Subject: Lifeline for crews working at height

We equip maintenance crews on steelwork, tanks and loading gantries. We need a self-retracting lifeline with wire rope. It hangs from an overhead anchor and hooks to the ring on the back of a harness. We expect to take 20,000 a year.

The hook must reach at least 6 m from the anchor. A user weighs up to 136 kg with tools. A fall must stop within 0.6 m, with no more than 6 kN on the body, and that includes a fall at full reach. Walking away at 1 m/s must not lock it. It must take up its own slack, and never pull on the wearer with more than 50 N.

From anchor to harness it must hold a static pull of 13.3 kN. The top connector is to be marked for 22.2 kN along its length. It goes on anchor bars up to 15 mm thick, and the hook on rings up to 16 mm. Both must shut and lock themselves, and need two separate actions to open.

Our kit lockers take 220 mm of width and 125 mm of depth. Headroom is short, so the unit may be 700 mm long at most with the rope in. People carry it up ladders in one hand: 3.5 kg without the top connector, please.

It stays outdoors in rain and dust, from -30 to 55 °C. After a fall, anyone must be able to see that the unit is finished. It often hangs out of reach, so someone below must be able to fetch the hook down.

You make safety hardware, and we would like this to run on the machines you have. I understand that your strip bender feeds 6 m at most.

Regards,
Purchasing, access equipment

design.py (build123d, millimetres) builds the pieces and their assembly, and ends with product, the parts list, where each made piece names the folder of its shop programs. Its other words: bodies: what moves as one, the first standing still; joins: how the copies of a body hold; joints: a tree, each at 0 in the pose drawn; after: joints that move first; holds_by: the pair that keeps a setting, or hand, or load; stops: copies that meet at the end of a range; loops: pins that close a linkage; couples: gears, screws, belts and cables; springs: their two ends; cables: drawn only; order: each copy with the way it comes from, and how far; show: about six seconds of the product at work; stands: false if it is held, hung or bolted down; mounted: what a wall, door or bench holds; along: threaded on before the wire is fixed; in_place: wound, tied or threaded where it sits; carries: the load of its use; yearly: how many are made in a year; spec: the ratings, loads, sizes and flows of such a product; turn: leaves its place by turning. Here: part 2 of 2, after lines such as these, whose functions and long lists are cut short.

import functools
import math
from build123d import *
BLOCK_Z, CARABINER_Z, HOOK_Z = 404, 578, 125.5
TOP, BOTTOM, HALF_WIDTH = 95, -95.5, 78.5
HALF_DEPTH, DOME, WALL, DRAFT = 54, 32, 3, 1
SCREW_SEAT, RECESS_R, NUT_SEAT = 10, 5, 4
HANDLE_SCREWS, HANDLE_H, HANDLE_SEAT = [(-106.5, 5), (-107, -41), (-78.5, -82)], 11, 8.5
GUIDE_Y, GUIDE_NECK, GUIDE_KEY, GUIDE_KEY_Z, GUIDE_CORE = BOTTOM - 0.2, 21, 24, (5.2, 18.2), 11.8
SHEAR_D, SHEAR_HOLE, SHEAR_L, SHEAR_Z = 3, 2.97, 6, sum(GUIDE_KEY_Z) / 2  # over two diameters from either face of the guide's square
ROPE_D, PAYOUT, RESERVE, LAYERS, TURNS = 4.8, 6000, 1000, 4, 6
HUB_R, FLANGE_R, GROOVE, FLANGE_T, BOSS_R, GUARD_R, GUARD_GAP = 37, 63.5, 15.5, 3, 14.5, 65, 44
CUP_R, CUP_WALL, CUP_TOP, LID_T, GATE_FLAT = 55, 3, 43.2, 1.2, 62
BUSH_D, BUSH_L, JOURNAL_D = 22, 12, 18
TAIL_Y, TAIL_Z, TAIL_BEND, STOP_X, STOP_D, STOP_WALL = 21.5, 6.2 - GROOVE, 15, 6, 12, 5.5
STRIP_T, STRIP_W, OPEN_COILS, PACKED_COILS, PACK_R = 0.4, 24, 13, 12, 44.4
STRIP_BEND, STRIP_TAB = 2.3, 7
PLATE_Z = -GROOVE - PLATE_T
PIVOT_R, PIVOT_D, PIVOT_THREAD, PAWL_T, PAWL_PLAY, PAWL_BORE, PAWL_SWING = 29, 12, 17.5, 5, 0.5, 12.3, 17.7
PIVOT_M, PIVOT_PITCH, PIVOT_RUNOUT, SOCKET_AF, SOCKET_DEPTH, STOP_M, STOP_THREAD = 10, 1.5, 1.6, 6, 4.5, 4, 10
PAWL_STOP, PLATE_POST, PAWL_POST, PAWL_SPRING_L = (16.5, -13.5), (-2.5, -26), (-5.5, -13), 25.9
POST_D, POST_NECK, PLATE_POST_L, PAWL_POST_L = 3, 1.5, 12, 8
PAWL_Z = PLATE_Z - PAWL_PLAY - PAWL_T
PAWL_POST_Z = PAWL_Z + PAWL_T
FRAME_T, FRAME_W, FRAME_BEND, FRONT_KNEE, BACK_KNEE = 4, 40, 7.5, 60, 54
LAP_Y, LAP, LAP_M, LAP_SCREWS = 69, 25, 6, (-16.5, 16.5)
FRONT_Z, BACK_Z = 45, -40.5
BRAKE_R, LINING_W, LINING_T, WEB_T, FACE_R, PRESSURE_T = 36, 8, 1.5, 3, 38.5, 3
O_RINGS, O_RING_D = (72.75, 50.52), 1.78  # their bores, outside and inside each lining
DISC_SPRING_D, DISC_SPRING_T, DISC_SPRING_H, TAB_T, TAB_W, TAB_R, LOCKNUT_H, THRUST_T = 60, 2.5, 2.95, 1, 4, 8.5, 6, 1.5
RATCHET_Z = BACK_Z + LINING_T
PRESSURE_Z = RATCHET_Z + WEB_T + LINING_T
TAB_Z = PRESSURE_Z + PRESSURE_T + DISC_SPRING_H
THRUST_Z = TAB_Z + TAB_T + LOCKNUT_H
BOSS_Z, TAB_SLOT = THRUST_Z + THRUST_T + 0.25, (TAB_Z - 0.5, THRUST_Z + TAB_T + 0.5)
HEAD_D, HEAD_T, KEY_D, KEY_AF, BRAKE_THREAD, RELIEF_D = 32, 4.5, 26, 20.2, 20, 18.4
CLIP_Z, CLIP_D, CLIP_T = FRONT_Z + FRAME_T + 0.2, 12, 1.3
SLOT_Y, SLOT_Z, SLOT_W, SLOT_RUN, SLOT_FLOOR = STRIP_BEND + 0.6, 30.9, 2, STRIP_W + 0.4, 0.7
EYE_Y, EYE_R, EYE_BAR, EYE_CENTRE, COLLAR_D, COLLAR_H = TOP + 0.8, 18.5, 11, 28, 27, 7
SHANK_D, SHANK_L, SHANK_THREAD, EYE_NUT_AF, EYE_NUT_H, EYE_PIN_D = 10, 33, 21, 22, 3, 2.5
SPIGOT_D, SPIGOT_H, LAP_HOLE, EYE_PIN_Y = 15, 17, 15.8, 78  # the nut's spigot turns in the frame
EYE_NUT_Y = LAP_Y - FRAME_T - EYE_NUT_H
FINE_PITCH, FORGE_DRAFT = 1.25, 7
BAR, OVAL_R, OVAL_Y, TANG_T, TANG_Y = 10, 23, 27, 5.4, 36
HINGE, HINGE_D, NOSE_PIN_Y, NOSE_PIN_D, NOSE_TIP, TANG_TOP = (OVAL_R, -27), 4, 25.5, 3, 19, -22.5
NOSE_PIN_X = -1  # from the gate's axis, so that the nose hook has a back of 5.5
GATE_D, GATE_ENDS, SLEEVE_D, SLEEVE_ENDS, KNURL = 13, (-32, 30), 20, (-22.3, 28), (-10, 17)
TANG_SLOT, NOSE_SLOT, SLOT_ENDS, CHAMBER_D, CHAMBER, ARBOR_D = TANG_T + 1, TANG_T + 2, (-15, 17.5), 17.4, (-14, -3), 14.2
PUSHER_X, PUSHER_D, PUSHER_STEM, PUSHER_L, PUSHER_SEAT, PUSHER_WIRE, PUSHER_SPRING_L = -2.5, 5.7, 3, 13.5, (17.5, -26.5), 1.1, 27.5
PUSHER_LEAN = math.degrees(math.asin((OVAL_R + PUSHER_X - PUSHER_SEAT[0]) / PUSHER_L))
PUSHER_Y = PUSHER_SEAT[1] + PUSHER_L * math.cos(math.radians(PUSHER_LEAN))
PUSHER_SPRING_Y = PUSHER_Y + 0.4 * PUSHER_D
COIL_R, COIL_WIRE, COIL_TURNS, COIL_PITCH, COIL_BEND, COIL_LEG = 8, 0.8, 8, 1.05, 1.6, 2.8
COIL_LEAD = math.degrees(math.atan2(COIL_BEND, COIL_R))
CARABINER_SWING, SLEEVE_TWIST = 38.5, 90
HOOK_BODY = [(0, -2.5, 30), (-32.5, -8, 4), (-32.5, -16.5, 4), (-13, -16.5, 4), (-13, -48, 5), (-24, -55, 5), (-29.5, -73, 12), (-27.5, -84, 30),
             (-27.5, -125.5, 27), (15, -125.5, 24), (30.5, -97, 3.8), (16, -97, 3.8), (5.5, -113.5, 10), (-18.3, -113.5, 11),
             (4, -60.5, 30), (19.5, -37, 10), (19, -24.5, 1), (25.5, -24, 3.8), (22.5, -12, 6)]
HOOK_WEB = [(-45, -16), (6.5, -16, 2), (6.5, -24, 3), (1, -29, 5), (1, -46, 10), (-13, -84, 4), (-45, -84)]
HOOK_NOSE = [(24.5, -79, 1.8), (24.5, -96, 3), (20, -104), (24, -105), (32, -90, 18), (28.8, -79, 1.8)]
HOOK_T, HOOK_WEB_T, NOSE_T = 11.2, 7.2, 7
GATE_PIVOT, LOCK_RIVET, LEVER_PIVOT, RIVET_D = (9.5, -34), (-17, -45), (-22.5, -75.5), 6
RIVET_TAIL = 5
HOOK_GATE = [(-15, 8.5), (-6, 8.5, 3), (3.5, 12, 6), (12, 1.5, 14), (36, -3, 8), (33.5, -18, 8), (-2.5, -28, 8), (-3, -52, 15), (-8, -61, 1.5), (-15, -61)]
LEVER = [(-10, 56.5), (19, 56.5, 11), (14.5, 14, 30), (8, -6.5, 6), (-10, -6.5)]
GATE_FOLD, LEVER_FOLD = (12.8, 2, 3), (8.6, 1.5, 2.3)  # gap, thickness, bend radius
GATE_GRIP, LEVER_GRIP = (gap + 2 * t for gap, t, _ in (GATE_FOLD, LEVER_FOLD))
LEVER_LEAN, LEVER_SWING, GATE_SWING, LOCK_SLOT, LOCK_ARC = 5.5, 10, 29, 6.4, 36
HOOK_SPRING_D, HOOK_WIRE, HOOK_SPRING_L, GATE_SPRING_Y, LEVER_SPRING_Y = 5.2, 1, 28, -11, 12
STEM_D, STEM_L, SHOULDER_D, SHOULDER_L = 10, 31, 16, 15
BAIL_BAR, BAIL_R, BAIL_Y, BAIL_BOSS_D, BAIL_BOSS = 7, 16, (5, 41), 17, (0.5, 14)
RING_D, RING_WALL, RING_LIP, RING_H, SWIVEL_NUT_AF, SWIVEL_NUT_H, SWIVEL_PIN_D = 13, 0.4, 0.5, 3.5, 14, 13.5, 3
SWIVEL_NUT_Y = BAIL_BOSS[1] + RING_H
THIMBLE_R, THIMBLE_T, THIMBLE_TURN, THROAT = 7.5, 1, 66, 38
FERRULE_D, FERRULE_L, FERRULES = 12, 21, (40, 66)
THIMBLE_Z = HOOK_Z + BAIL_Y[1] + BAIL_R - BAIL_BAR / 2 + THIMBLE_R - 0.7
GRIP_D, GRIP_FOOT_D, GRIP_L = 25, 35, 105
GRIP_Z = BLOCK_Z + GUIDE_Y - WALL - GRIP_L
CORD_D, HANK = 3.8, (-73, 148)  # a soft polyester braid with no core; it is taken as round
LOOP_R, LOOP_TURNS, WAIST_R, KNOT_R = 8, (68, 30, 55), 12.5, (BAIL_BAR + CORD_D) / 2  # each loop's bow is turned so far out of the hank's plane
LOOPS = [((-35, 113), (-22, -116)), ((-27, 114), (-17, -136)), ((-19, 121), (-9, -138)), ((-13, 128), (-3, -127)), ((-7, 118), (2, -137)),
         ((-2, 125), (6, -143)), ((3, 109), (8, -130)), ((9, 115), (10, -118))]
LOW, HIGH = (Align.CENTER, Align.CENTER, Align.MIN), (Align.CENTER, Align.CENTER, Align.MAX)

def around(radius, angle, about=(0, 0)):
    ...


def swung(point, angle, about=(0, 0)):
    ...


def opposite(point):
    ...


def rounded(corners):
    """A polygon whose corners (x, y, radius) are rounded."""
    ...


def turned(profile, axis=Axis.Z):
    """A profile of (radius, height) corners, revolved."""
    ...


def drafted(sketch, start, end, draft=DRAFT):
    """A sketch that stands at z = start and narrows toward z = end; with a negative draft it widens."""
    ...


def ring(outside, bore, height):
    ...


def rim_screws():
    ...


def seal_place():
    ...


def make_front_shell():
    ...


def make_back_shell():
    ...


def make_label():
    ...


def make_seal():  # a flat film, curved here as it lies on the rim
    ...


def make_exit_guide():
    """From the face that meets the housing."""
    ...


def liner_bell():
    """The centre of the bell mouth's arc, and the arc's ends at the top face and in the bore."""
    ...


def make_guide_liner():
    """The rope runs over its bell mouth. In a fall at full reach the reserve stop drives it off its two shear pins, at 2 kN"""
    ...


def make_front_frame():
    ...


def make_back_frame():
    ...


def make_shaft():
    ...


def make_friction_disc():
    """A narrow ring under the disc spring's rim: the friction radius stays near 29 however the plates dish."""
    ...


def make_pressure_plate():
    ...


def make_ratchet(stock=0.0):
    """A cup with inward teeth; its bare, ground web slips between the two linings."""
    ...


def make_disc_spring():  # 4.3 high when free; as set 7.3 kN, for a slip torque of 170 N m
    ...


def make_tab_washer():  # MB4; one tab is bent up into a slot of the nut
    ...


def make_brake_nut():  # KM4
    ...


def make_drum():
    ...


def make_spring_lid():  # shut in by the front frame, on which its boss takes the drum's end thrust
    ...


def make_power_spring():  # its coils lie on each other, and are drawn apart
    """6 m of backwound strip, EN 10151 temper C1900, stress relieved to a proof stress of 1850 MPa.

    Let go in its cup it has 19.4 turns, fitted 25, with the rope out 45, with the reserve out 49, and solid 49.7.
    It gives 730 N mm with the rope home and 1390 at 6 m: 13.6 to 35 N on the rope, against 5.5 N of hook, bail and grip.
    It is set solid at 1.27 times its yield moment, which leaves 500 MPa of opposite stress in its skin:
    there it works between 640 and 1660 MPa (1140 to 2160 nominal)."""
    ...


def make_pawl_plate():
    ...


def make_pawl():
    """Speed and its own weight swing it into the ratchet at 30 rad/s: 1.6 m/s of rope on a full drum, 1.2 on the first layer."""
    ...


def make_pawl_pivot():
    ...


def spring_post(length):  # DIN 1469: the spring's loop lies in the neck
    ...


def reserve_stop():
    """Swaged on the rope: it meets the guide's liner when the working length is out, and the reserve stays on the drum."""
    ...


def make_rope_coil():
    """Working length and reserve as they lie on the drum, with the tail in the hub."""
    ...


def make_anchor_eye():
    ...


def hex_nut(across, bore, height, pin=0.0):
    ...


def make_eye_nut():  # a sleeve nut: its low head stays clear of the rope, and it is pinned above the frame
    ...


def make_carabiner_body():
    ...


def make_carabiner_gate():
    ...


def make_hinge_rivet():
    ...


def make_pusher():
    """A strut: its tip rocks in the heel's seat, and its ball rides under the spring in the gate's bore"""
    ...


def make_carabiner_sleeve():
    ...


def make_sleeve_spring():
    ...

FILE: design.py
# ---------------------------------------------------------------- rope eye and snap hook

def eye_line(reach):
    """The rope's middle line round the thimble, both legs running up to the throat."""
    r, x = THIMBLE_R + THIMBLE_T + ROPE_D / 2, ROPE_D / 2 + 0.05
    lean = math.degrees(math.acos(r / math.hypot(x, THROAT)) - math.atan2(THROAT, x))
    with BuildLine() as line:
        bow = CenterArc((0, 0), r, 180 + lean, 180 - 2 * lean)
        for end, side, top in ((0, -1, reach[0]), (1, 1, reach[1])):
            if top > THROAT:
                FilletPolyline(bow @ end, (side * x, THROAT), (side * x, top), radius=12)
            else:
                Line(bow @ end, bow @ end + side * (bow % end) * top)
    return line.wire()


def make_rope_eye():
    path = eye_line((FERRULES[1] + FERRULE_L + 1,) * 2)
    with BuildPart() as eye:
        with BuildSketch(Plane(path @ 0, z_dir=path % 0)):
            Circle(ROPE_D / 2)
        sweep(path=path)
    return eye.part

def make_thimble():
    path = eye_line((25, 25))
    start = Plane(path @ 0, x_dir=(0, 0, 1), z_dir=path % 0)
    inward = start.to_local_coords(Vector(0, (path @ 0).Y, 0)).Y
    with BuildPart() as thimble:
        with BuildSketch(start):
            Circle(ROPE_D / 2 + THIMBLE_T)
            Circle(ROPE_D / 2, mode=Mode.SUBTRACT)
            split(bisect_by=Plane.XZ, keep=Keep.BOTTOM if inward > 0 else Keep.TOP)
        sweep(path=path)
    return thimble.part


def make_ferrule():  # as swaged
    with BuildPart() as ferrule:
        with BuildSketch():
            Circle(FERRULE_D / 2)
            SlotCenterToCenter(ROPE_D + 0.1, ROPE_D, mode=Mode.SUBTRACT)
        extrude(amount=FERRULE_L)
    return ferrule.part


def grip_profiles():
    """The grip's outside and its bore, from its foot."""
    r, foot, seat = GRIP_D / 2, GRIP_FOOT_D / 2, THIMBLE_Z - GRIP_Z + FERRULES[1] + FERRULE_L + 1.5
    outside = [(foot - 1, 0, 1.5), (foot + 0.5, 3.5, 1.5), (r, 9, 6), (r, GRIP_L, 2)]
    bore = [(4, GRIP_L), (4, seat + 4), (FERRULE_D / 2 - 0.3, seat), (FERRULE_D / 2 - 0.3, 27), (9.5, 12), (12.5, 0)]
    return outside, bore


def make_grip():
    outside, bore = grip_profiles()
    return turned(outside + bore)


def bail_blank(boss):
    with BuildPart() as bail:
        with BuildLine() as line:
            FilletPolyline((BAIL_R, BAIL_Y[1]), (BAIL_R, BAIL_Y[0]), (-BAIL_R, BAIL_Y[0]), (-BAIL_R, BAIL_Y[1]), radius=7)
            CenterArc((0, BAIL_Y[1]), BAIL_R, 0, 180)
        with BuildSketch(Plane(line.wire() @ 0, z_dir=line.wire() % 0)):
            Circle(BAIL_BAR / 2)
        sweep()
        add(turned(boss, Axis.Y))
    return bail.part


def make_swivel_bail():
    r, (low, high) = BAIL_BOSS_D / 2, BAIL_BOSS
    with BuildPart() as bail:
        add(bail_blank([(0, low), (r, low), (r, high), (0, high)]))
        with Locations(Pos(0, BAIL_Y[0]) * Rot(90, 0, 0)):
            Cylinder(STEM_D / 2 + 0.1, 2 * high, mode=Mode.SUBTRACT)
    return bail.part


def make_indicator_ring():
    """Its wall carries a user in heat and cold, and folds at 2.3 kN, under the least force of an arrest. Its lips bear on nut and bail."""
    r, bore = RING_D / 2, STEM_D / 2 + 0.1
    return turned([(bore, 0), (r, 0), (r, RING_H), (bore, RING_H), (bore, RING_H - RING_LIP), (r - RING_WALL, RING_H - RING_LIP), (r - RING_WALL, RING_LIP), (bore, RING_LIP)])


def make_swivel_nut():
    return hex_nut(SWIVEL_NUT_AF, STEM_D, SWIVEL_NUT_H, SWIVEL_PIN_D)


def hook_blank(stem):
    with BuildPart() as hook:
        add(drafted(rounded(HOOK_BODY), 0, HOOK_T / 2, FORGE_DRAFT))
        fillet(hook.edges().group_by(Axis.Z)[-1], 3)
        add(drafted(rounded(HOOK_WEB), HOOK_WEB_T / 2, HOOK_T, -30), mode=Mode.SUBTRACT)
        add(drafted(rounded(HOOK_NOSE), 0, NOSE_T / 2, FORGE_DRAFT))
        mirror(about=Plane.XY)
        add(turned([(0, -SHOULDER_L - 0.8), (SHOULDER_D / 2, -SHOULDER_L + 0.5, 3), *stem], Axis.Y))
    return hook.part


def hook_springs():
    """Where each spring bears on its web, in the hook's plane, with z running into the body."""
    lean = Pos(LEVER_PIVOT) * Rot(0, 0, LEVER_LEAN)
    return [Pos(GATE_PIVOT) * Pos(-HOOK_GATE[0][0] - GATE_FOLD[1], GATE_SPRING_Y) * Rot(0, -90, 0),
            lean * Pos(LEVER[0][0] + LEVER_FOLD[1], LEVER_SPRING_Y) * Rot(0, 90, 0)]


def make_hook_body():
    r = STEM_D / 2
    with BuildPart() as hook:
        add(hook_blank([(SHOULDER_D / 2, 0), (r, 0, 0.4), (r, STEM_L - 1), (r - 1, STEM_L), (0, STEM_L)]))
        with Locations(GATE_PIVOT, LEVER_PIVOT):
            Hole(RIVET_D / 2 + 0.1)
        with Locations((0, SWIVEL_NUT_Y + SWIVEL_NUT_H / 2)):
            Hole(SWIVEL_PIN_D / 2)
        with Locations(hook_springs()):
            Cylinder(HOOK_SPRING_D / 2 + 0.15, HOOK_SPRING_L, align=LOW, mode=Mode.SUBTRACT)
    return hook.part


def folded(outline, fold, rivets, near, slot=None):
    """A channel whose two cheeks have that outline; its back lies at the outline's first corner. The rivets' heads are on the near side."""
    (gap, t, bend), back = fold, outline[0][0]
    with BuildPart() as channel:
        with BuildSketch(Plane.XZ):
            add(rounded([(60, gap / 2 + t), (back, gap / 2 + t, bend + t), (back, -gap / 2 - t, bend + t), (60, -gap / 2 - t),
                         (60, -gap / 2), (back + t, -gap / 2, bend), (back + t, gap / 2, bend), (60, gap / 2)]))
        extrude(amount=80, both=True)
        with BuildSketch():
            add(rounded([(x - (x == back), *rest) for x, *rest in outline]))
            if slot:
                add(slot, mode=Mode.SUBTRACT)
        extrude(amount=gap, both=True, mode=Mode.INTERSECT)
        with Locations(rivets):
            Hole(RIVET_TAIL / 2 + 0.05)
            Cylinder(RIVET_D / 2 + 0.05, gap, align=LOW if near > 0 else HIGH, mode=Mode.SUBTRACT)
    return channel.part


def gate_holes():
    return [(0, 0), (GATE_PIVOT[0] - LOCK_RIVET[0], LOCK_RIVET[1] - GATE_PIVOT[1])]


def make_hook_gate():
    return folded(HOOK_GATE, GATE_FOLD, gate_holes(), -1)


def lock_slot():
    """The lever's L-shaped slot: the foot blocks the gate's rivet, the long leg lets it swing."""
    rest, pivot = (swung(Vector(p) - Vector(LEVER_PIVOT), -LEVER_LEAN) for p in (LOCK_RIVET, GATE_PIVOT))
    corner, centre = swung(rest, LEVER_SWING), swung(pivot, LEVER_SWING)
    with BuildSketch() as slot:
        SlotArc(Edge.make_three_point_arc(*(swung(rest, a) for a in (0.35, LEVER_SWING / 2, LEVER_SWING - 0.6))), LOCK_SLOT)
        SlotArc(Edge.make_three_point_arc(*(swung(corner, -a, centre) for a in (0, LOCK_ARC / 2, LOCK_ARC))), LOCK_SLOT + 0.2)
    return slot.sketch


def make_lock_lever():
    return folded(LEVER, LEVER_FOLD, [(0, 0)], 1, lock_slot())


def make_gate_rivet():
    return rivet(RIVET_D, GATE_GRIP, GATE_FOLD[1])


def make_lever_rivet():
    return rivet(RIVET_D, LEVER_GRIP, LEVER_FOLD[1])


# ---------------------------------------------------------------- standard parts

def pan_screw(d, length, head_d, head_h, point=0.0):
    with BuildPart() as screw:
        tip = [(0.3, -length), (d / 2, point - length)] if point else [(d / 2, -length)]
        add(turned([(0, -length), *tip, (d / 2, 0), (head_d / 2, 0), (head_d / 2, head_h, head_h * 0.6), (0, head_h)]))
        with BuildSketch(Plane.XY.offset(head_h)):
            Rectangle(d, d / 5)
            Rectangle(d / 5, d)
        extrude(amount=-head_h / 2, mode=Mode.SUBTRACT)
    return screw.part


def lock_nut():  # ISO 10511 M4
    with BuildPart() as nut:
        add(hex_nut(7, 4, 3.2))
        add(turned([(2, 3.2), (3.3, 3.2), (3.3, 4.5), (2.8, 5), (2, 5)]))
    return nut.part


def cap_screw(d, length, head_d, key):
    with BuildPart() as screw:
        add(turned([(0, -length), (d / 2, -length), (d / 2, 0), (head_d / 2, 0), (head_d / 2, d), (0, d)]))
        with BuildSketch(Plane.XY.offset(d)):
            RegularPolygon(key / 2, 6, major_radius=False)
        extrude(amount=-d / 2, mode=Mode.SUBTRACT)
    return screw.part


def rivet(d, grip, cheek=0.0):  # as set; with a cheek, it is set against a shoulder, and clamps that cheek alone
    r, h = 0.875 * d, 0.6 * d
    with BuildPart() as part:
        with BuildSketch(Plane.XZ):
            with BuildLine():
                tail = [(d / 2, cheek - grip), (RIVET_TAIL / 2, cheek - grip), (RIVET_TAIL / 2, -grip)] if cheek else [(d / 2, -grip)]
                Polyline((r, 0), (d / 2, 0), *tail, (r, -grip))
                TangentArc((0, h), (r, 0), tangent=(1, 0))
                TangentArc((0, -grip - h), (r, -grip), tangent=(1, 0))
                Line((0, h), (0, -grip - h))
            make_face()
        revolve(axis=Axis.Z)
    return part.part


def e_clip():
    with BuildPart() as clip:
        add(ring(23, CLIP_D, CLIP_T))
        with Locations((CLIP_D, 0)):
            Box(2 * CLIP_D, 10.4, 3 * CLIP_T, mode=Mode.SUBTRACT)
    return clip.part


def o_ring(bore):  # as squeezed to the lining's height
    r, half = (bore + O_RING_D) / 2, 0.55 * O_RING_D
    return turned([(r - half, 0, 0.6), (r + half, 0, 0.6), (r + half, LINING_T, 0.6), (r - half, LINING_T, 0.6)])


def pin(d, length):
    return turned([(0, 0), (0.4 * d, 0), (d / 2, 0.1 * d), (d / 2, length - 0.1 * d), (0.4 * d, length), (0, length)])


# ---------------------------------------------------------------- assembly

UPRIGHT, FLIP = Rot(90, 0, 0), Rot(0, 180, 0)
BLOCK, HOOK, CARABINER = (Pos(0, 0, z) * UPRIGHT for z in (BLOCK_Z, HOOK_Z, CARABINER_Z))
EYE = Pos(0, 0, BLOCK_Z + EYE_Y) * Rot(0, 0, 90) * UPRIGHT
GATE, GUIDE = Pos(OVAL_R, 0, CARABINER_Z), Pos(0, 0, BLOCK_Z + GUIDE_Y)
PUSHER_SPRING = GATE * Pos(PUSHER_X, 0, PUSHER_SPRING_Y)
THIMBLE = Pos(0, 0, THIMBLE_Z) * Rot(0, 0, THIMBLE_TURN) * UPRIGHT
PAWLS = [BLOCK * Rot(0, 0, angle) for angle in (0, 180)]
PLATE_NECK = Vector(*PLATE_POST, -GROOVE - PLATE_POST_L + POST_NECK)
PAWL_SPRING_WAY = (Vector(*PAWL_POST, PAWL_POST_Z - PAWL_POST_L + POST_NECK) + (PIVOT_R, 0) - PLATE_NECK).normalized()
PAWL_SPRING = Location(Plane(PLATE_NECK + PAWL_SPRING_WAY * (POST_D / 2 + 0.1), z_dir=PAWL_SPRING_WAY))

if __name__ == "__main__":
    rim_screw, rim_nut, handle_screw = pan_screw(4, 20, 8, 3.1), lock_nut(), pan_screw(2.9, 16, 5.5, 2.4, 2.3)
    pawl, pivot, pawl_spring = make_pawl(), make_pawl_pivot(), ring(2.6, 2.2, PAWL_SPRING_L)

    plate_post, pawl_post = spring_post(PLATE_POST_L), spring_post(PAWL_POST_L)
    stop_screw, bush, lining, ferrule = cap_screw(STOP_M, STOP_THREAD, 7, 3), ring(BUSH_D + 0.04, JOURNAL_D, BUSH_L), make_friction_disc(), make_ferrule()
    gate_rivet, hook_spring = make_gate_rivet(), ring(HOOK_SPRING_D, HOOK_SPRING_D - 2 * HOOK_WIRE, HOOK_SPRING_L)
    lap_screw, shear_pin = cap_screw(LAP_M, 2 * FRAME_T, 10, 5), pin(SHEAR_D, SHEAR_L)
    outer_seal, inner_seal = o_ring(O_RINGS[0]), o_ring(O_RINGS[1])
    assembly = Compound(children=[
        BLOCK * make_front_shell(),  # Front shell
        BLOCK * make_back_shell(),  # Back shell
        *[BLOCK * place * Pos(0, 0, SCREW_SEAT) * rim_screw for place, _ in rim_screws()],  # Rim screw
        *[BLOCK * place * Pos(0, 0, -NUT_SEAT) * FLIP * Rot(0, 0, 30) * rim_nut for place, _ in rim_screws()],  # Rim nut
        *[BLOCK * Pos(*at, HANDLE_SEAT) * handle_screw for at in HANDLE_SCREWS],  # Handle screw

        BLOCK * Pos(0, 0, HALF_DEPTH) * make_label(),  # Label
        BLOCK * seal_place() * make_seal(),  # Seal
        GUIDE * make_exit_guide(),  # Exit guide
        GUIDE * make_guide_liner(),  # Guide liner
        *[GUIDE * Pos(side * GUIDE_KEY / 2, 0, SHEAR_Z) * Rot(0, -90 * side, 0) * shear_pin for side in (1, -1)],  # Shear pin
        BLOCK * Pos(0, 0, FRONT_Z) * make_front_frame(),  # Front frame
        BLOCK * Pos(0, 0, BACK_Z) * FLIP * make_back_frame(),  # Back frame
        *[BLOCK * Pos(0, LAP_Y + FRAME_T, z) * Rot(-90, 0, 0) * lap_screw for z in LAP_SCREWS],  # Frame screw
        BLOCK * make_shaft(),  # Shaft
        BLOCK * Pos(0, 0, CLIP_Z) * e_clip(),  # Shaft clip
        *[BLOCK * Pos(0, 0, z) * lining for z in (BACK_Z, RATCHET_Z + WEB_T)],  # Friction disc
        *[BLOCK * Pos(0, 0, z) * outer_seal for z in (BACK_Z, RATCHET_Z + WEB_T)],  # Outer brake seal
        *[BLOCK * Pos(0, 0, z) * inner_seal for z in (BACK_Z, RATCHET_Z + WEB_T)],  # Inner brake seal
        BLOCK * Pos(0, 0, RATCHET_Z) * make_ratchet(),  # Ratchet
        BLOCK * Pos(0, 0, PRESSURE_Z) * make_pressure_plate(),  # Pressure plate
        BLOCK * Pos(0, 0, PRESSURE_Z + PRESSURE_T) * make_disc_spring(),  # Disc spring
        BLOCK * Pos(0, 0, TAB_Z) * make_tab_washer(),  # Tab washer
        BLOCK * Pos(0, 0, TAB_Z + TAB_T) * make_brake_nut(),  # Brake nut
        BLOCK * Pos(0, 0, THRUST_Z) * ring(32, JOURNAL_D + 0.2, THRUST_T),  # Thrust washer
        BLOCK * make_drum(),  # Drum
        *[BLOCK * Pos(0, 0, z) * bush for z in (BOSS_Z, GROOVE + FLANGE_T - BUSH_L)],  # Bush
        BLOCK * Pos(0, 0, SLOT_Z - STRIP_W / 2) * make_power_spring(),  # Power spring
        BLOCK * Pos(0, 0, CUP_TOP) * make_spring_lid(),  # Spring lid
        BLOCK * Pos(0, 0, PLATE_Z) * make_pawl_plate(),  # Pawl plate
        *[place * Pos(PIVOT_R, 0, PAWL_Z) * pawl for place in PAWLS],  # Pawl
        *[place * Pos(PIVOT_R, 0, PLATE_Z) * FLIP * pivot for place in PAWLS],  # Pawl pivot
        *[place * Pos(*PAWL_STOP, PLATE_Z) * FLIP * stop_screw for place in PAWLS],  # Stop screw
        *[place * Pos(*PLATE_POST, -GROOVE) * FLIP * plate_post for place in PAWLS],  # Spring post
        *[place * Pos(PIVOT_R, 0) * Pos(*PAWL_POST, PAWL_POST_Z) * FLIP * pawl_post for place in PAWLS],  # Pawl post
        *[place * PAWL_SPRING * pawl_spring for place in PAWLS],  # Pawl spring
        BLOCK * make_rope_coil(),  # Wire rope
        BLOCK * Pos(STOP_X - 0.1, TAIL_Y, TAIL_Z) * Rot(0, -90, 0) * ring(STOP_D, ROPE_D, 14),  # End stop
        BLOCK * reserve_stop(),  # Reserve stop
        EYE * make_anchor_eye(),  # Anchor eye
        Pos(0, 0, BLOCK_Z + EYE_NUT_Y) * Rot(0, 0, 90) * make_eye_nut(),  # Eye nut
        EYE * Pos(0, EYE_PIN_Y - EYE_Y, -7) * ring(EYE_PIN_D, 1.5, 14),  # Eye pin
        CARABINER * make_carabiner_body(),  # Carabiner body
        GATE * make_carabiner_gate(),  # Carabiner gate
        GATE * make_carabiner_sleeve(),  # Carabiner sleeve
        CARABINER * Pos(*HINGE, GATE_D / 2) * make_hinge_rivet(),  # Hinge rivet
        CARABINER * Pos(OVAL_R + NOSE_PIN_X, NOSE_PIN_Y, -SLEEVE_D / 2) * pin(NOSE_PIN_D, 16),  # Nose pin
        CARABINER * Pos(PUSHER_SEAT) * Rot(0, 0, -PUSHER_LEAN) * Rot(-90, 0, 0) * make_pusher(),  # Pusher
        PUSHER_SPRING * ring(PUSHER_D - 0.1, PUSHER_D - 0.1 - 2 * PUSHER_WIRE, PUSHER_SPRING_L),  # Pusher spring
        GATE * Pos(0, 0, (sum(CHAMBER) - COIL_TURNS * COIL_PITCH) / 2) * Rot(0, 0, COIL_LEAD - 90) * make_sleeve_spring(),  # Sleeve spring
        Pos(0, 0, GRIP_Z) * make_grip(),  # Grip
        THIMBLE * make_rope_eye(),  # Rope eye
        THIMBLE * make_thimble(),  # Thimble
        *[THIMBLE * Pos(0, y) * Rot(-90, 0, 0) * ferrule for y in FERRULES],  # Ferrule
        HOOK * make_swivel_bail(),  # Swivel bail
        Pos(0, 0, HOOK_Z + BAIL_BOSS[1]) * make_indicator_ring(),  # Indicator ring
        Pos(0, 0, HOOK_Z + SWIVEL_NUT_Y) * make_swivel_nut(),  # Swivel nut
        HOOK * Pos(0, SWIVEL_NUT_Y + SWIVEL_NUT_H / 2, -7) * ring(SWIVEL_PIN_D, 1.8, 14),  # Swivel pin
        HOOK * make_hook_body(),  # Hook body
        HOOK * Pos(GATE_PIVOT) * FLIP * make_hook_gate(),  # Hook gate
        HOOK * Pos(LEVER_PIVOT) * Rot(0, 0, LEVER_LEAN) * make_lock_lever(),  # Lock lever
        *[HOOK * Pos(*at, GATE_GRIP / 2) * gate_rivet for at in (GATE_PIVOT, LOCK_RIVET)],  # Gate rivet
        HOOK * Pos(*LEVER_PIVOT, LEVER_GRIP / 2) * make_lever_rivet(),  # Lever rivet
        *[HOOK * place * hook_spring for place in hook_springs()],  # Hook spring
    ])


def spot(place, x=0.0, y=0.0, z=0.0):
    return [round(v, 3) for v in (place * Pos(x, y, z)).position]


def copies(*names, count=1):
    return [f"{name}-{k + 1}" for name in names for k in range(count)]


def put(names, way, travel):
    return {"put": names, "from": way, "travel": travel}


def made(name, material, finish, **more):
    return {name: {"folder": name.lower().replace(" ", "_"), "material": material, "finish": finish, **more}}


def thread(male, d, pitch, start, end):
    return {"male": male, "d": d, "pitch": pitch, "from": start, "to": end}


def coil_spring(copy, place, length, bodies):
    return {"copy": copy, "from": [bodies[0], spot(place)], "to": [bodies[1], spot(place, z=length)]}


def wraps(centre, radius, start, angles):
    """Close turns of the cord round an upright axis, rising from z = start."""
    return [([*around(radius, a, centre), start + CORD_D * (a - angles[0]) / 360], [*around(2 * math.pi * radius, a + 90), CORD_D]) for a in angles]


def tag_line():
    """The cord's run: to and fro through the hank's waist, slantwise into the turns round the waist, across to the bail, and the knot."""
    x, z = HANK
    run = []
    for k, (top, bottom) in enumerate(LOOPS):
        lane, depth = -8.5 + 17 * k / (len(LOOPS) - 1), (3, 7.5)[k % 2] * (1 - 0.4 * (k in (0, len(LOOPS) - 1)))
        across, deep = around(LOOP_R, LOOP_TURNS[k % 3])
        for (dx, dz), way in ((top, 1), (bottom, -1)):
            bow = z + dz - way * LOOP_R
            run += [([x + lane, -way * depth, z - way * 10], [0, 0, way]), ([x + lane, -way * depth, z + way * 25], [0, 0, way]),
                    ([x + dx - way * across, -way * deep, bow], [dx / 260, 0, way]), ([x + dx, 0, z + dz], [way * across, way * deep, 0]),
                    ([x + dx + way * across, way * deep, bow], [-dx / 260, 0, -way]), ([x + lane, way * depth, z + way * 25], [0, 0, -way])][2 - 2 * (not run):]
    run[-1] = ([x + 10, -8, z - 32], [0, 0, 1])
    run += [([x + WAIST_R, 0, z - 13], [0, 1, 0.8]), *wraps((x, 0), WAIST_R, z - 8, range(90, 2071, 90))]
    run += wraps((-BAIL_R, 0), KNOT_R, HOOK_Z + 35, range(-90, 451, 45))
    run += [([-BAIL_R - 6, KNOT_R, HOOK_Z + 48], [0, 0, 1]), ([-BAIL_R - 3, 4, HOOK_Z + 64], [0, 0, 1])]
    return [["line", point, way] for point, way in run]


UP, DOWN, FRONT, BACK, LEFT, RIGHT = [0, 0, 1], [0, 0, -1], [0, -1, 0], [0, 1, 0], [-1, 0, 0], [1, 0, 0]
BLACK, ZINC, YELLOW_ZINC = "#28262a plastic", "zinc steel", "#c9a35e metal"
ALLOY, STRIP, BOLT = "alloy steel 42CrMo4", "steel C45", "bolt steel 23MnB4"
STAINLESS = "stainless steel"
AXLE, ROPE_R = spot(BLOCK), HUB_R + 2.3 * ROPE_D
ROPE_EXIT = spot(BLOCK, y=BOTTOM)

product = {
    "name": "Self-retracting lifeline, 6 m wire rope",
    "yearly": 20000,
    "pieces": {  # shaft and carabiner gate are cut from heat-treated bar; pawl pivots, stop screws and frame screws are set with thread lock
        **made("Front shell", "ABS", BLACK), **made("Back shell", "ABS", BLACK), **made("Exit guide", "PA6-GF30", BLACK), **made("Guide liner", "stainless steel 303", STAINLESS),
        **made("Label", "PET", "#e6cc38 plastic"), **made("Seal", "PET", "#3aa888 plastic"), **made("Grip", "rubber EPDM", "#38363a rubber"),
        **made("Front frame", STRIP, ZINC), **made("Back frame", STRIP, ZINC), **made("Pressure plate", STRIP, ZINC), **made("Pawl plate", STRIP, ZINC),
        **made("Shaft", ALLOY, ZINC), **made("Friction disc", "bakelite", "#5a4634 plastic"), **made("Ratchet", "stainless steel 420", STAINLESS),
        **made("Drum", "aluminium A380", "aluminium", threads=[thread(False, PIVOT_M, PIVOT_PITCH, [x, y, -GROOVE], [x, y, PIVOT_THREAD - GROOVE]) for x, y in opposite((PIVOT_R, 0))]),
        **made("Spring lid", "acetal (POM)", "white plastic"), **made("Power spring", "stainless spring steel 301", STAINLESS, flexible=True),
        **made("Pawl", "stainless steel 420", STAINLESS), **made("Pusher", "stainless steel 304", STAINLESS),
        **made("Pawl pivot", ALLOY, ZINC, threads=[thread(True, PIVOT_M, PIVOT_PITCH, [0, 0, -PIVOT_THREAD], [0, 0, -PIVOT_RUNOUT])]),
        **made("Anchor eye", ALLOY, ZINC, threads=[thread(True, SHANK_D, FINE_PITCH, [0, -SHANK_L, 0], [0, SHANK_THREAD - SHANK_L, 0])]),
        **made("Eye nut", BOLT, ZINC, threads=[thread(False, SHANK_D, FINE_PITCH, [0, 0, 0], [0, 0, EYE_NUT_H + SPIGOT_H])]),
        **made("Carabiner body", ALLOY, YELLOW_ZINC), **made("Carabiner gate", ALLOY, YELLOW_ZINC), **made("Carabiner sleeve", "steel C45", YELLOW_ZINC),
        **made("Swivel bail", ALLOY, YELLOW_ZINC), **made("Indicator ring", "aluminium 3003-H14", "#0f8068 metal"),
        **made("Swivel nut", BOLT, YELLOW_ZINC, threads=[thread(False, STEM_D, FINE_PITCH, [0, 0, 0], [0, 0, SWIVEL_NUT_H])]),
        **made("Hook body", ALLOY, YELLOW_ZINC, threads=[thread(True, STEM_D, FINE_PITCH, [0, STEM_L, 0], [0, SWIVEL_NUT_Y - 1, 0])]),
        **made("Hook gate", STRIP, YELLOW_ZINC), **made("Lock lever", STRIP, YELLOW_ZINC),
        **made("Gate rivet", BOLT, ZINC, set=True), **made("Lever rivet", BOLT, ZINC, set=True),
        **made("Hinge rivet", "case-hardening steel 16MnCr5", ZINC, set=True),  # hardened shank, 1000 MPa at least in its core: 15 kN in double shear
        **made("Pawl spring", "stainless steel 304", STAINLESS), **made("Pusher spring", "stainless steel 304", STAINLESS),
        **made("Hook spring", "stainless steel 304", STAINLESS), **made("Sleeve spring", "stainless spring steel 301", STAINLESS, flexible=True),
        "Rim screw": {"bought": "ISO7045 M4x20", "finish": YELLOW_ZINC}, "Rim nut": {"bought": "ISO10511 M4"},
        "Handle screw": {"bought": "TAPPING 2.9x16"}, "Stop screw": {"bought": "ISO4762 M4x10", "finish": ZINC}, "Shaft clip": {"bought": "DIN6799 12", "finish": STAINLESS},
        "Frame screw": {"bought": "ISO4762 M6x8", "finish": ZINC},
        "Shear pin": {"bought": "pin 3 x 6, shears at 1 kN", "material": "aluminium 5052-H32", "finish": "aluminium"},
        "Nose pin": {"bought": "hardened dowel pin ISO 8734 3 x 16", "material": "stainless steel 420", "finish": STAINLESS},
        # Spring pins and grooved pins grip by about 0.2 of oversize; they are drawn at the size of their holes
        "Eye pin": {"bought": "spring pin ISO 8752 2.5 x 14", "material": "stainless spring steel 301", "finish": STAINLESS},
        "Swivel pin": {"bought": "spring pin ISO 8752 3 x 14", "material": "stainless spring steel 301", "finish": STAINLESS},
        "Spring post": {"bought": "grooved pin with neck DIN 1469 3 x 12", "material": "stainless steel 303", "finish": STAINLESS},
        "Pawl post": {"bought": "grooved pin with neck DIN 1469 3 x 8", "material": "stainless steel 303", "finish": STAINLESS},
        "Disc spring": {"bought": "disc spring DIN 2093 60 x 20.5 x 2.5", "material": "spring steel", "finish": ZINC},
        "Outer brake seal": {"bought": "O-ring 72.75 x 1.78", "material": "rubber EPDM", "finish": "#38363a rubber"},
        "Inner brake seal": {"bought": "O-ring 50.52 x 1.78", "material": "rubber EPDM", "finish": "#38363a rubber"},
        "Brake nut": {"bought": "slotted nut DIN 981 KM4, M20x1", "material": "steel", "finish": ZINC,
                      "threads": [thread(False, BRAKE_THREAD, 1, [0, 0, 0], [0, 0, LOCKNUT_H])]},
        "Tab washer": {"bought": "tab washer DIN 5406 MB4", "material": "steel", "finish": ZINC},
        "Thrust washer": {"bought": "thrust washer 18 x 32 x 1.5", "material": "sintered bronze", "finish": "bronze"},
        "Bush": {"bought": "oil-filled bush ISO 2795 18 x 22 x 12", "material": "sintered bronze", "finish": "bronze"},
        # One rope in three lengths: the coil on the drum, the free run under cables, and the eye
        "Wire rope": {"bought": f"wire rope 7x19, 4.8 mm, galvanised, {(PAYOUT + RESERVE) / 1000:g} m on the drum", "material": "steel", "finish": ZINC, "grams": 630},
        "Rope eye": {"bought": "wire rope 7x19, 4.8 mm, galvanised, its free end", "material": "steel", "finish": ZINC, "grams": 18},
        "End stop": {"bought": "swage stop for 4.8 mm rope", "material": "steel", "finish": ZINC},
        "Reserve stop": {"bought": "swage stop sleeve 9 x 10 for 4.8 mm rope", "material": "steel", "finish": ZINC},
        "Ferrule": {"bought": "ferrule EN 13411-3 size 6", "material": "aluminium", "finish": "aluminium"},
        "Thimble": {"bought": "thimble for 5 mm rope", "material": "steel", "finish": YELLOW_ZINC},
    },

    "bodies": {  # the carabiner swings in the eye and the bail in the thimble; here each pair moves as one
        "anchor": copies("Carabiner body", "Anchor eye", "Eye nut", "Eye pin"),
        "block": copies("Front shell", "Back shell", "Label", "Seal", "Exit guide", "Guide liner", "Front frame", "Back frame", "Shaft", "Shaft clip")
        + copies("Pressure plate", "Disc spring", "Tab washer", "Brake nut", "Thrust washer") + copies("Friction disc", "Outer brake seal", "Inner brake seal", "Frame screw", "Shear pin", count=2)
        + copies("Rim screw", "Rim nut", count=6) + copies("Handle screw", count=3),
        "drum": copies("Drum", "Power spring", "Spring lid", "Pawl plate", "Wire rope", "End stop", "Reserve stop") + copies("Bush", "Pawl pivot", "Stop screw", "Spring post", "Pawl spring", count=2),
        "pawl 1": ["Pawl-1", "Pawl post-1"], "pawl 2": ["Pawl-2", "Pawl post-2"], "ratchet": ["Ratchet-1"],
        "line": copies("Grip", "Rope eye", "Thimble", "Swivel bail", "Indicator ring") + copies("Ferrule", count=2),
        "hook": copies("Hook body", "Swivel nut", "Swivel pin") + copies("Hook spring", count=2),
        "hook gate": ["Hook gate-1", "Gate rivet-1", "Gate rivet-2"], "lever": copies("Lock lever", "Lever rivet"),
        "carabiner gate": copies("Carabiner gate", "Hinge rivet", "Nose pin", "Pusher spring", "Sleeve spring"),
        "sleeve": ["Carabiner sleeve-1"], "pusher": ["Pusher-1"],
    },
    "joins": [
        ["Anchor eye-1", "Carabiner body-1", "linked"],
        # Each nut is set for end play, and then drilled with its stem for the pin; here each piece is drilled alone
        ["Eye pin-1", "Eye nut-1", "press"], ["Swivel pin-1", "Swivel nut-1", "press"],
        ["Label-1", "Front shell-1", "glue"], ["Seal-1", "Front shell-1", "glue"], ["Seal-1", "Back shell-1", "glue"],
        *[[bush, "Drum-1", "press"] for bush in copies("Bush", count=2)], *[[post, "Pawl plate-1", "press"] for post in copies("Spring post", count=2)],
        *[[f"{side} brake seal-{k}", plate, "glue"] for side in ("Outer", "Inner") for k, plate in ((1, "Back frame-1"), (2, "Pressure plate-1"))],
        ["Friction disc-1", "Back frame-1", "glue"], ["Friction disc-2", "Pressure plate-1", "glue"], *[[name, "Exit guide-1", "press"] for name in copies("Shear pin", count=2)],
        ["Wire rope-1", "Drum-1", "linked"], ["End stop-1", "Wire rope-1", "crimp"], ["Reserve stop-1", "Wire rope-1", "crimp"],
        *[[ferrule, "Rope eye-1", "crimp"] for ferrule in copies("Ferrule", count=2)],
        ["Grip-1", "Ferrule-1", "press"], ["Grip-1", "Ferrule-2", "press"], ["Thimble-1", "Swivel bail-1", "linked"],
        ["Rope eye-1", "Thimble-1", "tie"],  # no knot: the swaged eye is drawn tight in the thimble's groove
        *[[name, "Hook gate-1", "stake"] for name in copies("Gate rivet", count=2)], ["Lever rivet-1", "Lock lever-1", "stake"], ["Hinge rivet-1", "Carabiner gate-1", "stake"],
        ["Nose pin-1", "Carabiner gate-1", "press"], *[[f"Pawl post-{k}", f"Pawl-{k}", "press"] for k in (1, 2)],
    ],

    "joints": [
        {"name": "top swivel", "type": "hinge", "on": "anchor", "moves": "block", "at": spot(EYE), "axis": UP},
        {"name": "drum", "type": "hinge", "on": "block", "moves": "drum", "at": AXLE, "axis": BACK},
        {"name": "brake", "type": "hinge", "on": "block", "moves": "ratchet", "at": AXLE, "axis": BACK, "holds_by": ["Friction disc-1", "Ratchet-1"]},
        *[{"name": f"pawl {k + 1}", "type": "hinge", "on": "drum", "moves": f"pawl {k + 1}", "at": spot(place, PIVOT_R), "axis": FRONT, "range": [0, PAWL_SWING]} for k, place in enumerate(PAWLS)],
        # The rope runs out to its reserve stop; behind that, four turns stay on the drum for the brake
        {"name": "payout", "type": "cord", "on": "block", "moves": "line", "at": ROPE_EXIT, "axis": DOWN, "range": [0, PAYOUT]},
        {"name": "hook swivel", "type": "hinge", "on": "line", "moves": "hook", "at": spot(HOOK, y=SWIVEL_NUT_Y), "axis": UP},
        {"name": "lever", "type": "hinge", "on": "hook", "moves": "lever", "at": spot(HOOK, *LEVER_PIVOT), "axis": BACK, "range": [0, LEVER_SWING]},
        {"name": "hook gate", "type": "hinge", "on": "hook", "moves": "hook gate", "at": spot(HOOK, *GATE_PIVOT), "axis": BACK, "range": [0, GATE_SWING], "after": {"lever": LEVER_SWING}},
        {"name": "carabiner gate", "type": "hinge", "on": "anchor", "moves": "carabiner gate", "at": spot(CARABINER, *HINGE), "axis": FRONT, "range": [0, CARABINER_SWING], "after": {"sleeve": SLEEVE_TWIST}},
        {"name": "sleeve", "type": "hinge", "on": "carabiner gate", "moves": "sleeve", "at": spot(GATE), "axis": UP, "range": [0, SLEEVE_TWIST]},
        {"name": "pusher", "type": "hinge", "on": "anchor", "moves": "pusher", "at": spot(CARABINER, *PUSHER_SEAT), "axis": FRONT},
    ],
    "stops": [
        *[{"joint": f"pawl {k}", "at": at, "between": [f"Pawl-{k}", other]} for k in (1, 2) for at, other in ((0, f"Stop screw-{k}"), (PAWL_SWING, "Ratchet-1"))],
        *[{"joint": "lever", "at": at, "between": ["Lock lever-1", "Gate rivet-2"]} for at in (0, LEVER_SWING)],
        *[{"joint": "hook gate", "at": at, "between": ["Hook gate-1", "Hook body-1"]} for at in (0, GATE_SWING)],
        *[{"joint": "sleeve", "at": at, "between": ["Carabiner sleeve-1", "Nose pin-1"]} for at in (0, SLEEVE_TWIST)],
        {"joint": "carabiner gate", "at": 0, "between": ["Nose pin-1", "Carabiner body-1"]},
        {"joint": "carabiner gate", "at": CARABINER_SWING, "between": ["Carabiner sleeve-1", "Carabiner body-1"]},
        {"joint": "payout", "at": 0, "between": ["Grip-1", "Exit guide-1"]},
    ],
    "couples": [{"follows": "payout", "drive": "drum", "ratio": math.radians(ROPE_R), "drum": "Drum-1"}],  # it winds at 39 to 54 mm; this is the mean
    "loops": [{"between": ["carabiner gate", "pusher"], "type": "slot", "at": spot(GATE, PUSHER_X, 0, PUSHER_Y), "axis": FRONT, "along": UP}],
    "springs": [
        {"copy": "Power spring-1", "from": ["block", spot(BLOCK, SLOT_FLOOR + 1, STRIP_BEND, SLOT_Z)], "to": ["drum", spot(BLOCK, CUP_R + CUP_WALL / 2, -STRIP_BEND, SLOT_Z)]},
        *[coil_spring(f"Pawl spring-{k + 1}", place * PAWL_SPRING, PAWL_SPRING_L, ("drum", f"pawl {k + 1}")) for k, place in enumerate(PAWLS)],
        *[coil_spring(f"Hook spring-{k + 1}", HOOK * place, HOOK_SPRING_L, (body, "hook")) for k, (place, body) in enumerate(zip(hook_springs(), ("hook gate", "lever")))],
        coil_spring("Pusher spring-1", PUSHER_SPRING, PUSHER_SPRING_L, ("pusher", "carabiner gate")),
        {"copy": "Sleeve spring-1", "from": ["carabiner gate", spot(GATE, 0, -COIL_R, CHAMBER[0] - 2.5)], "to": ["sleeve", spot(GATE, 0, -COIL_R, CHAMBER[1] + 2.5)]},
    ],
    "cables": [
        {"d": ROPE_D, "finish": ZINC, "through": [["block", spot(BLOCK, *around(HUB_R + 3.5 * ROPE_D, -38)), [-0.6, 0, -0.8]], ["block", spot(GUIDE, z=liner_bell()[2][1]), DOWN],
                                                  ["block", ROPE_EXIT, DOWN], ["line", [0, 0, GRIP_Z + GRIP_L - 10], DOWN]]},
        {"d": CORD_D, "finish": "black fabric", "through": tag_line()},
    ],
    "order": [
        {"group": "hook", "steps": [
            {"put": ["Hook body-1"]}, put(["Hook spring-2"], [-1, 0, -0.096], 40), put(["Lock lever-1"], LEFT, 50), put(["Lever rivet-1"], FRONT, 30),
            put(["Hook spring-1"], RIGHT, 40), {**put(["Hook gate-1"], [1, 0, 1], 70), "turn": {"at": spot(HOOK, *HOOK_NOSE[0][:2]), "axis": BACK, "angle": 45}},
            put(["Gate rivet-1", "Gate rivet-2"], FRONT, 30), put(["Swivel bail-1"], UP, 40),
            {"put": ["Indicator ring-1"], "path": [[0, 0, 18], [0, -40, 0]]}, {"put": ["Swivel nut-1"], "path": [[0, 0, 14], [0, -40, 0]]}, put(["Swivel pin-1"], FRONT, 30),
            # The ferrules go on loose and are swaged in place; grip and guide are threaded on from the rope's far end
            {"put": ["Thimble-1"], "in_place": "opened"}, {"put": ["Rope eye-1"], "in_place": "threaded"},
            put(["Ferrule-1"], UP, 60), put(["Ferrule-2"], UP, 40), put(["Grip-1"], UP, 110),
            put(["Exit guide-1"], UP, 30), put(["Guide liner-1"], UP, 30), put(["Shear pin-1"], RIGHT, 15), put(["Shear pin-2"], LEFT, 15)]},
        *[{"group": f"pawl {k}", "steps": [{"put": [f"Pawl-{k}"]}, put([f"Pawl post-{k}"], BACK, 15)]} for k in (1, 2)],  # pressed flush on an anvil
        {"group": "pawl plate", "steps": [{"put": ["Pawl plate-1"]}, put(copies("Spring post", count=2), BACK, 20)]},  # likewise
        # Both stops are swaged on the rope before it goes into the hub, and at the end the wound-up spring draws the rope in
        {"group": "drum", "steps": [
            {"put": ["Drum-1"]}, put(["Bush-1"], BACK, 30), put(["Bush-2"], FRONT, 40), put(["End stop-1"], BACK, 30),
            put(["@pawl plate"], BACK, 20), put(copies("Stop screw", count=2), BACK, 20), put(["@pawl 1"], BACK, 20), put(["@pawl 2"], BACK, 20),
            put(copies("Pawl pivot", count=2), BACK, 30), put(copies("Pawl spring", count=2), BACK, 20)]},
        {"group": "oval", "steps": [
            {"put": ["Anchor eye-1"]}, {"put": ["Carabiner body-1"], "turn": {"at": spot(CARABINER, y=-OVAL_Y), "axis": BACK, "angle": 125}, "path": [[-4, 0, 0], [0, 0, 90]]}]},
        {"group": "anchor", "steps": [
            {"put": ["Carabiner gate-1"]}, put(["Sleeve spring-1"], UP, 60), put(["Carabiner sleeve-1"], UP, 60), put(["Pusher spring-1"], DOWN, 55), put(["Pusher-1"], DOWN, 30),
            # The sleeve is held twisted open while the body is swung in, and the heel presses the pusher back on its spring
            {"put": ["@oval"], "turn": {"at": spot(CARABINER, *HINGE), "axis": BACK, "angle": 20}, "path": [[2, 0, -13], [0, -45, 0]]},
            put(["Nose pin-1"], BACK, 30), put(["Hinge rivet-1"], FRONT, 30)]},
        {"group": "works", "steps": [
            {"put": ["Shaft-1"]},
            *[put([name], FRONT, 130) for name in ("Back frame-1", "Friction disc-1", "Outer brake seal-1", "Inner brake seal-1", "Ratchet-1",
                                                   "Friction disc-2", "Outer brake seal-2", "Inner brake seal-2", "Pressure plate-1", "Disc spring-1")],
            {"put": ["Tab washer-1"], "path": [[0, TAB_Z - THRUST_Z - 0.2, 0], [0.7, 0, 0], [0, -90, 0]]},
            *[put([name], FRONT, 130) for name in ("Brake nut-1", "Thrust washer-1", "@drum")],
            {"put": ["Power spring-1"], "in_place": "wound"}, put(["Spring lid-1"], FRONT, 30), put(["Front frame-1"], FRONT, 90), put(["Shaft clip-1"], LEFT, 40),
            put(copies("Frame screw", count=2), UP, 20), put(["@anchor"], UP, 50), {"put": ["Eye nut-1"], "path": [[0, 0, -21], [75, 0, 0]]}, put(["Eye pin-1"], RIGHT, 60),
            put(["Reserve stop-1"], DOWN, 40), {"put": ["Wire rope-1"], "in_place": "wound"}]},
        {"put": ["Back shell-1"]}, put(["@works"], FRONT, 110), put(["@hook"], FRONT, 60), put(["Front shell-1"], FRONT, 60), put(copies("Rim nut", count=6), BACK, 50),
        put(copies("Rim screw", count=6) + copies("Handle screw", count=3), FRONT, 60), put(["Label-1"], FRONT, 10), put(["Seal-1"], [0.82, 0, -0.57], 20),
    ],
    "show": [
        {"move": {"lever": LEVER_SWING, "sleeve": SLEEVE_TWIST}, "seconds": 0.5}, {"move": {"hook gate": GATE_SWING, "carabiner gate": CARABINER_SWING}, "seconds": 0.6},
        {"move": {"hook gate": 0, "carabiner gate": 0}, "seconds": 0.5}, {"move": {"lever": 0, "sleeve": 0}, "seconds": 0.4},
        {"move": {"drum": 270, "hook swivel": 180}, "seconds": 1.3}, {"move": {"pawl 1": PAWL_SWING, "pawl 2": PAWL_SWING}, "seconds": 0.2},
        {"move": {"drum": 277}, "seconds": 0.1}, {"move": {"drum": 367, "brake": 90}, "seconds": 0.6}, {"move": {"drum": 360}, "seconds": 0.2},
        {"move": {"pawl 1": 0, "pawl 2": 0}, "seconds": 0.2}, {"move": {"drum": 0, "hook swivel": 0}, "seconds": 1.5},
    ],
    "carries": [{"on": ["Hook body-1"], "newtons": 1334}],
    "spec": {
        "size": [197, 110, 633], "grams": 3400, "use": "outdoor", "celsius": [-30, 55],  # mass without carabiner and tag line
        "loads": [{"on": "Hook body-1", "newtons": 4000, "way": DOWN, "at": spot(HOOK, y=-113.5)}],  # the force of an arrest, which crushes the indicator ring
    },
    "stands": False,
    "mounted": ["Carabiner body-1"],
}
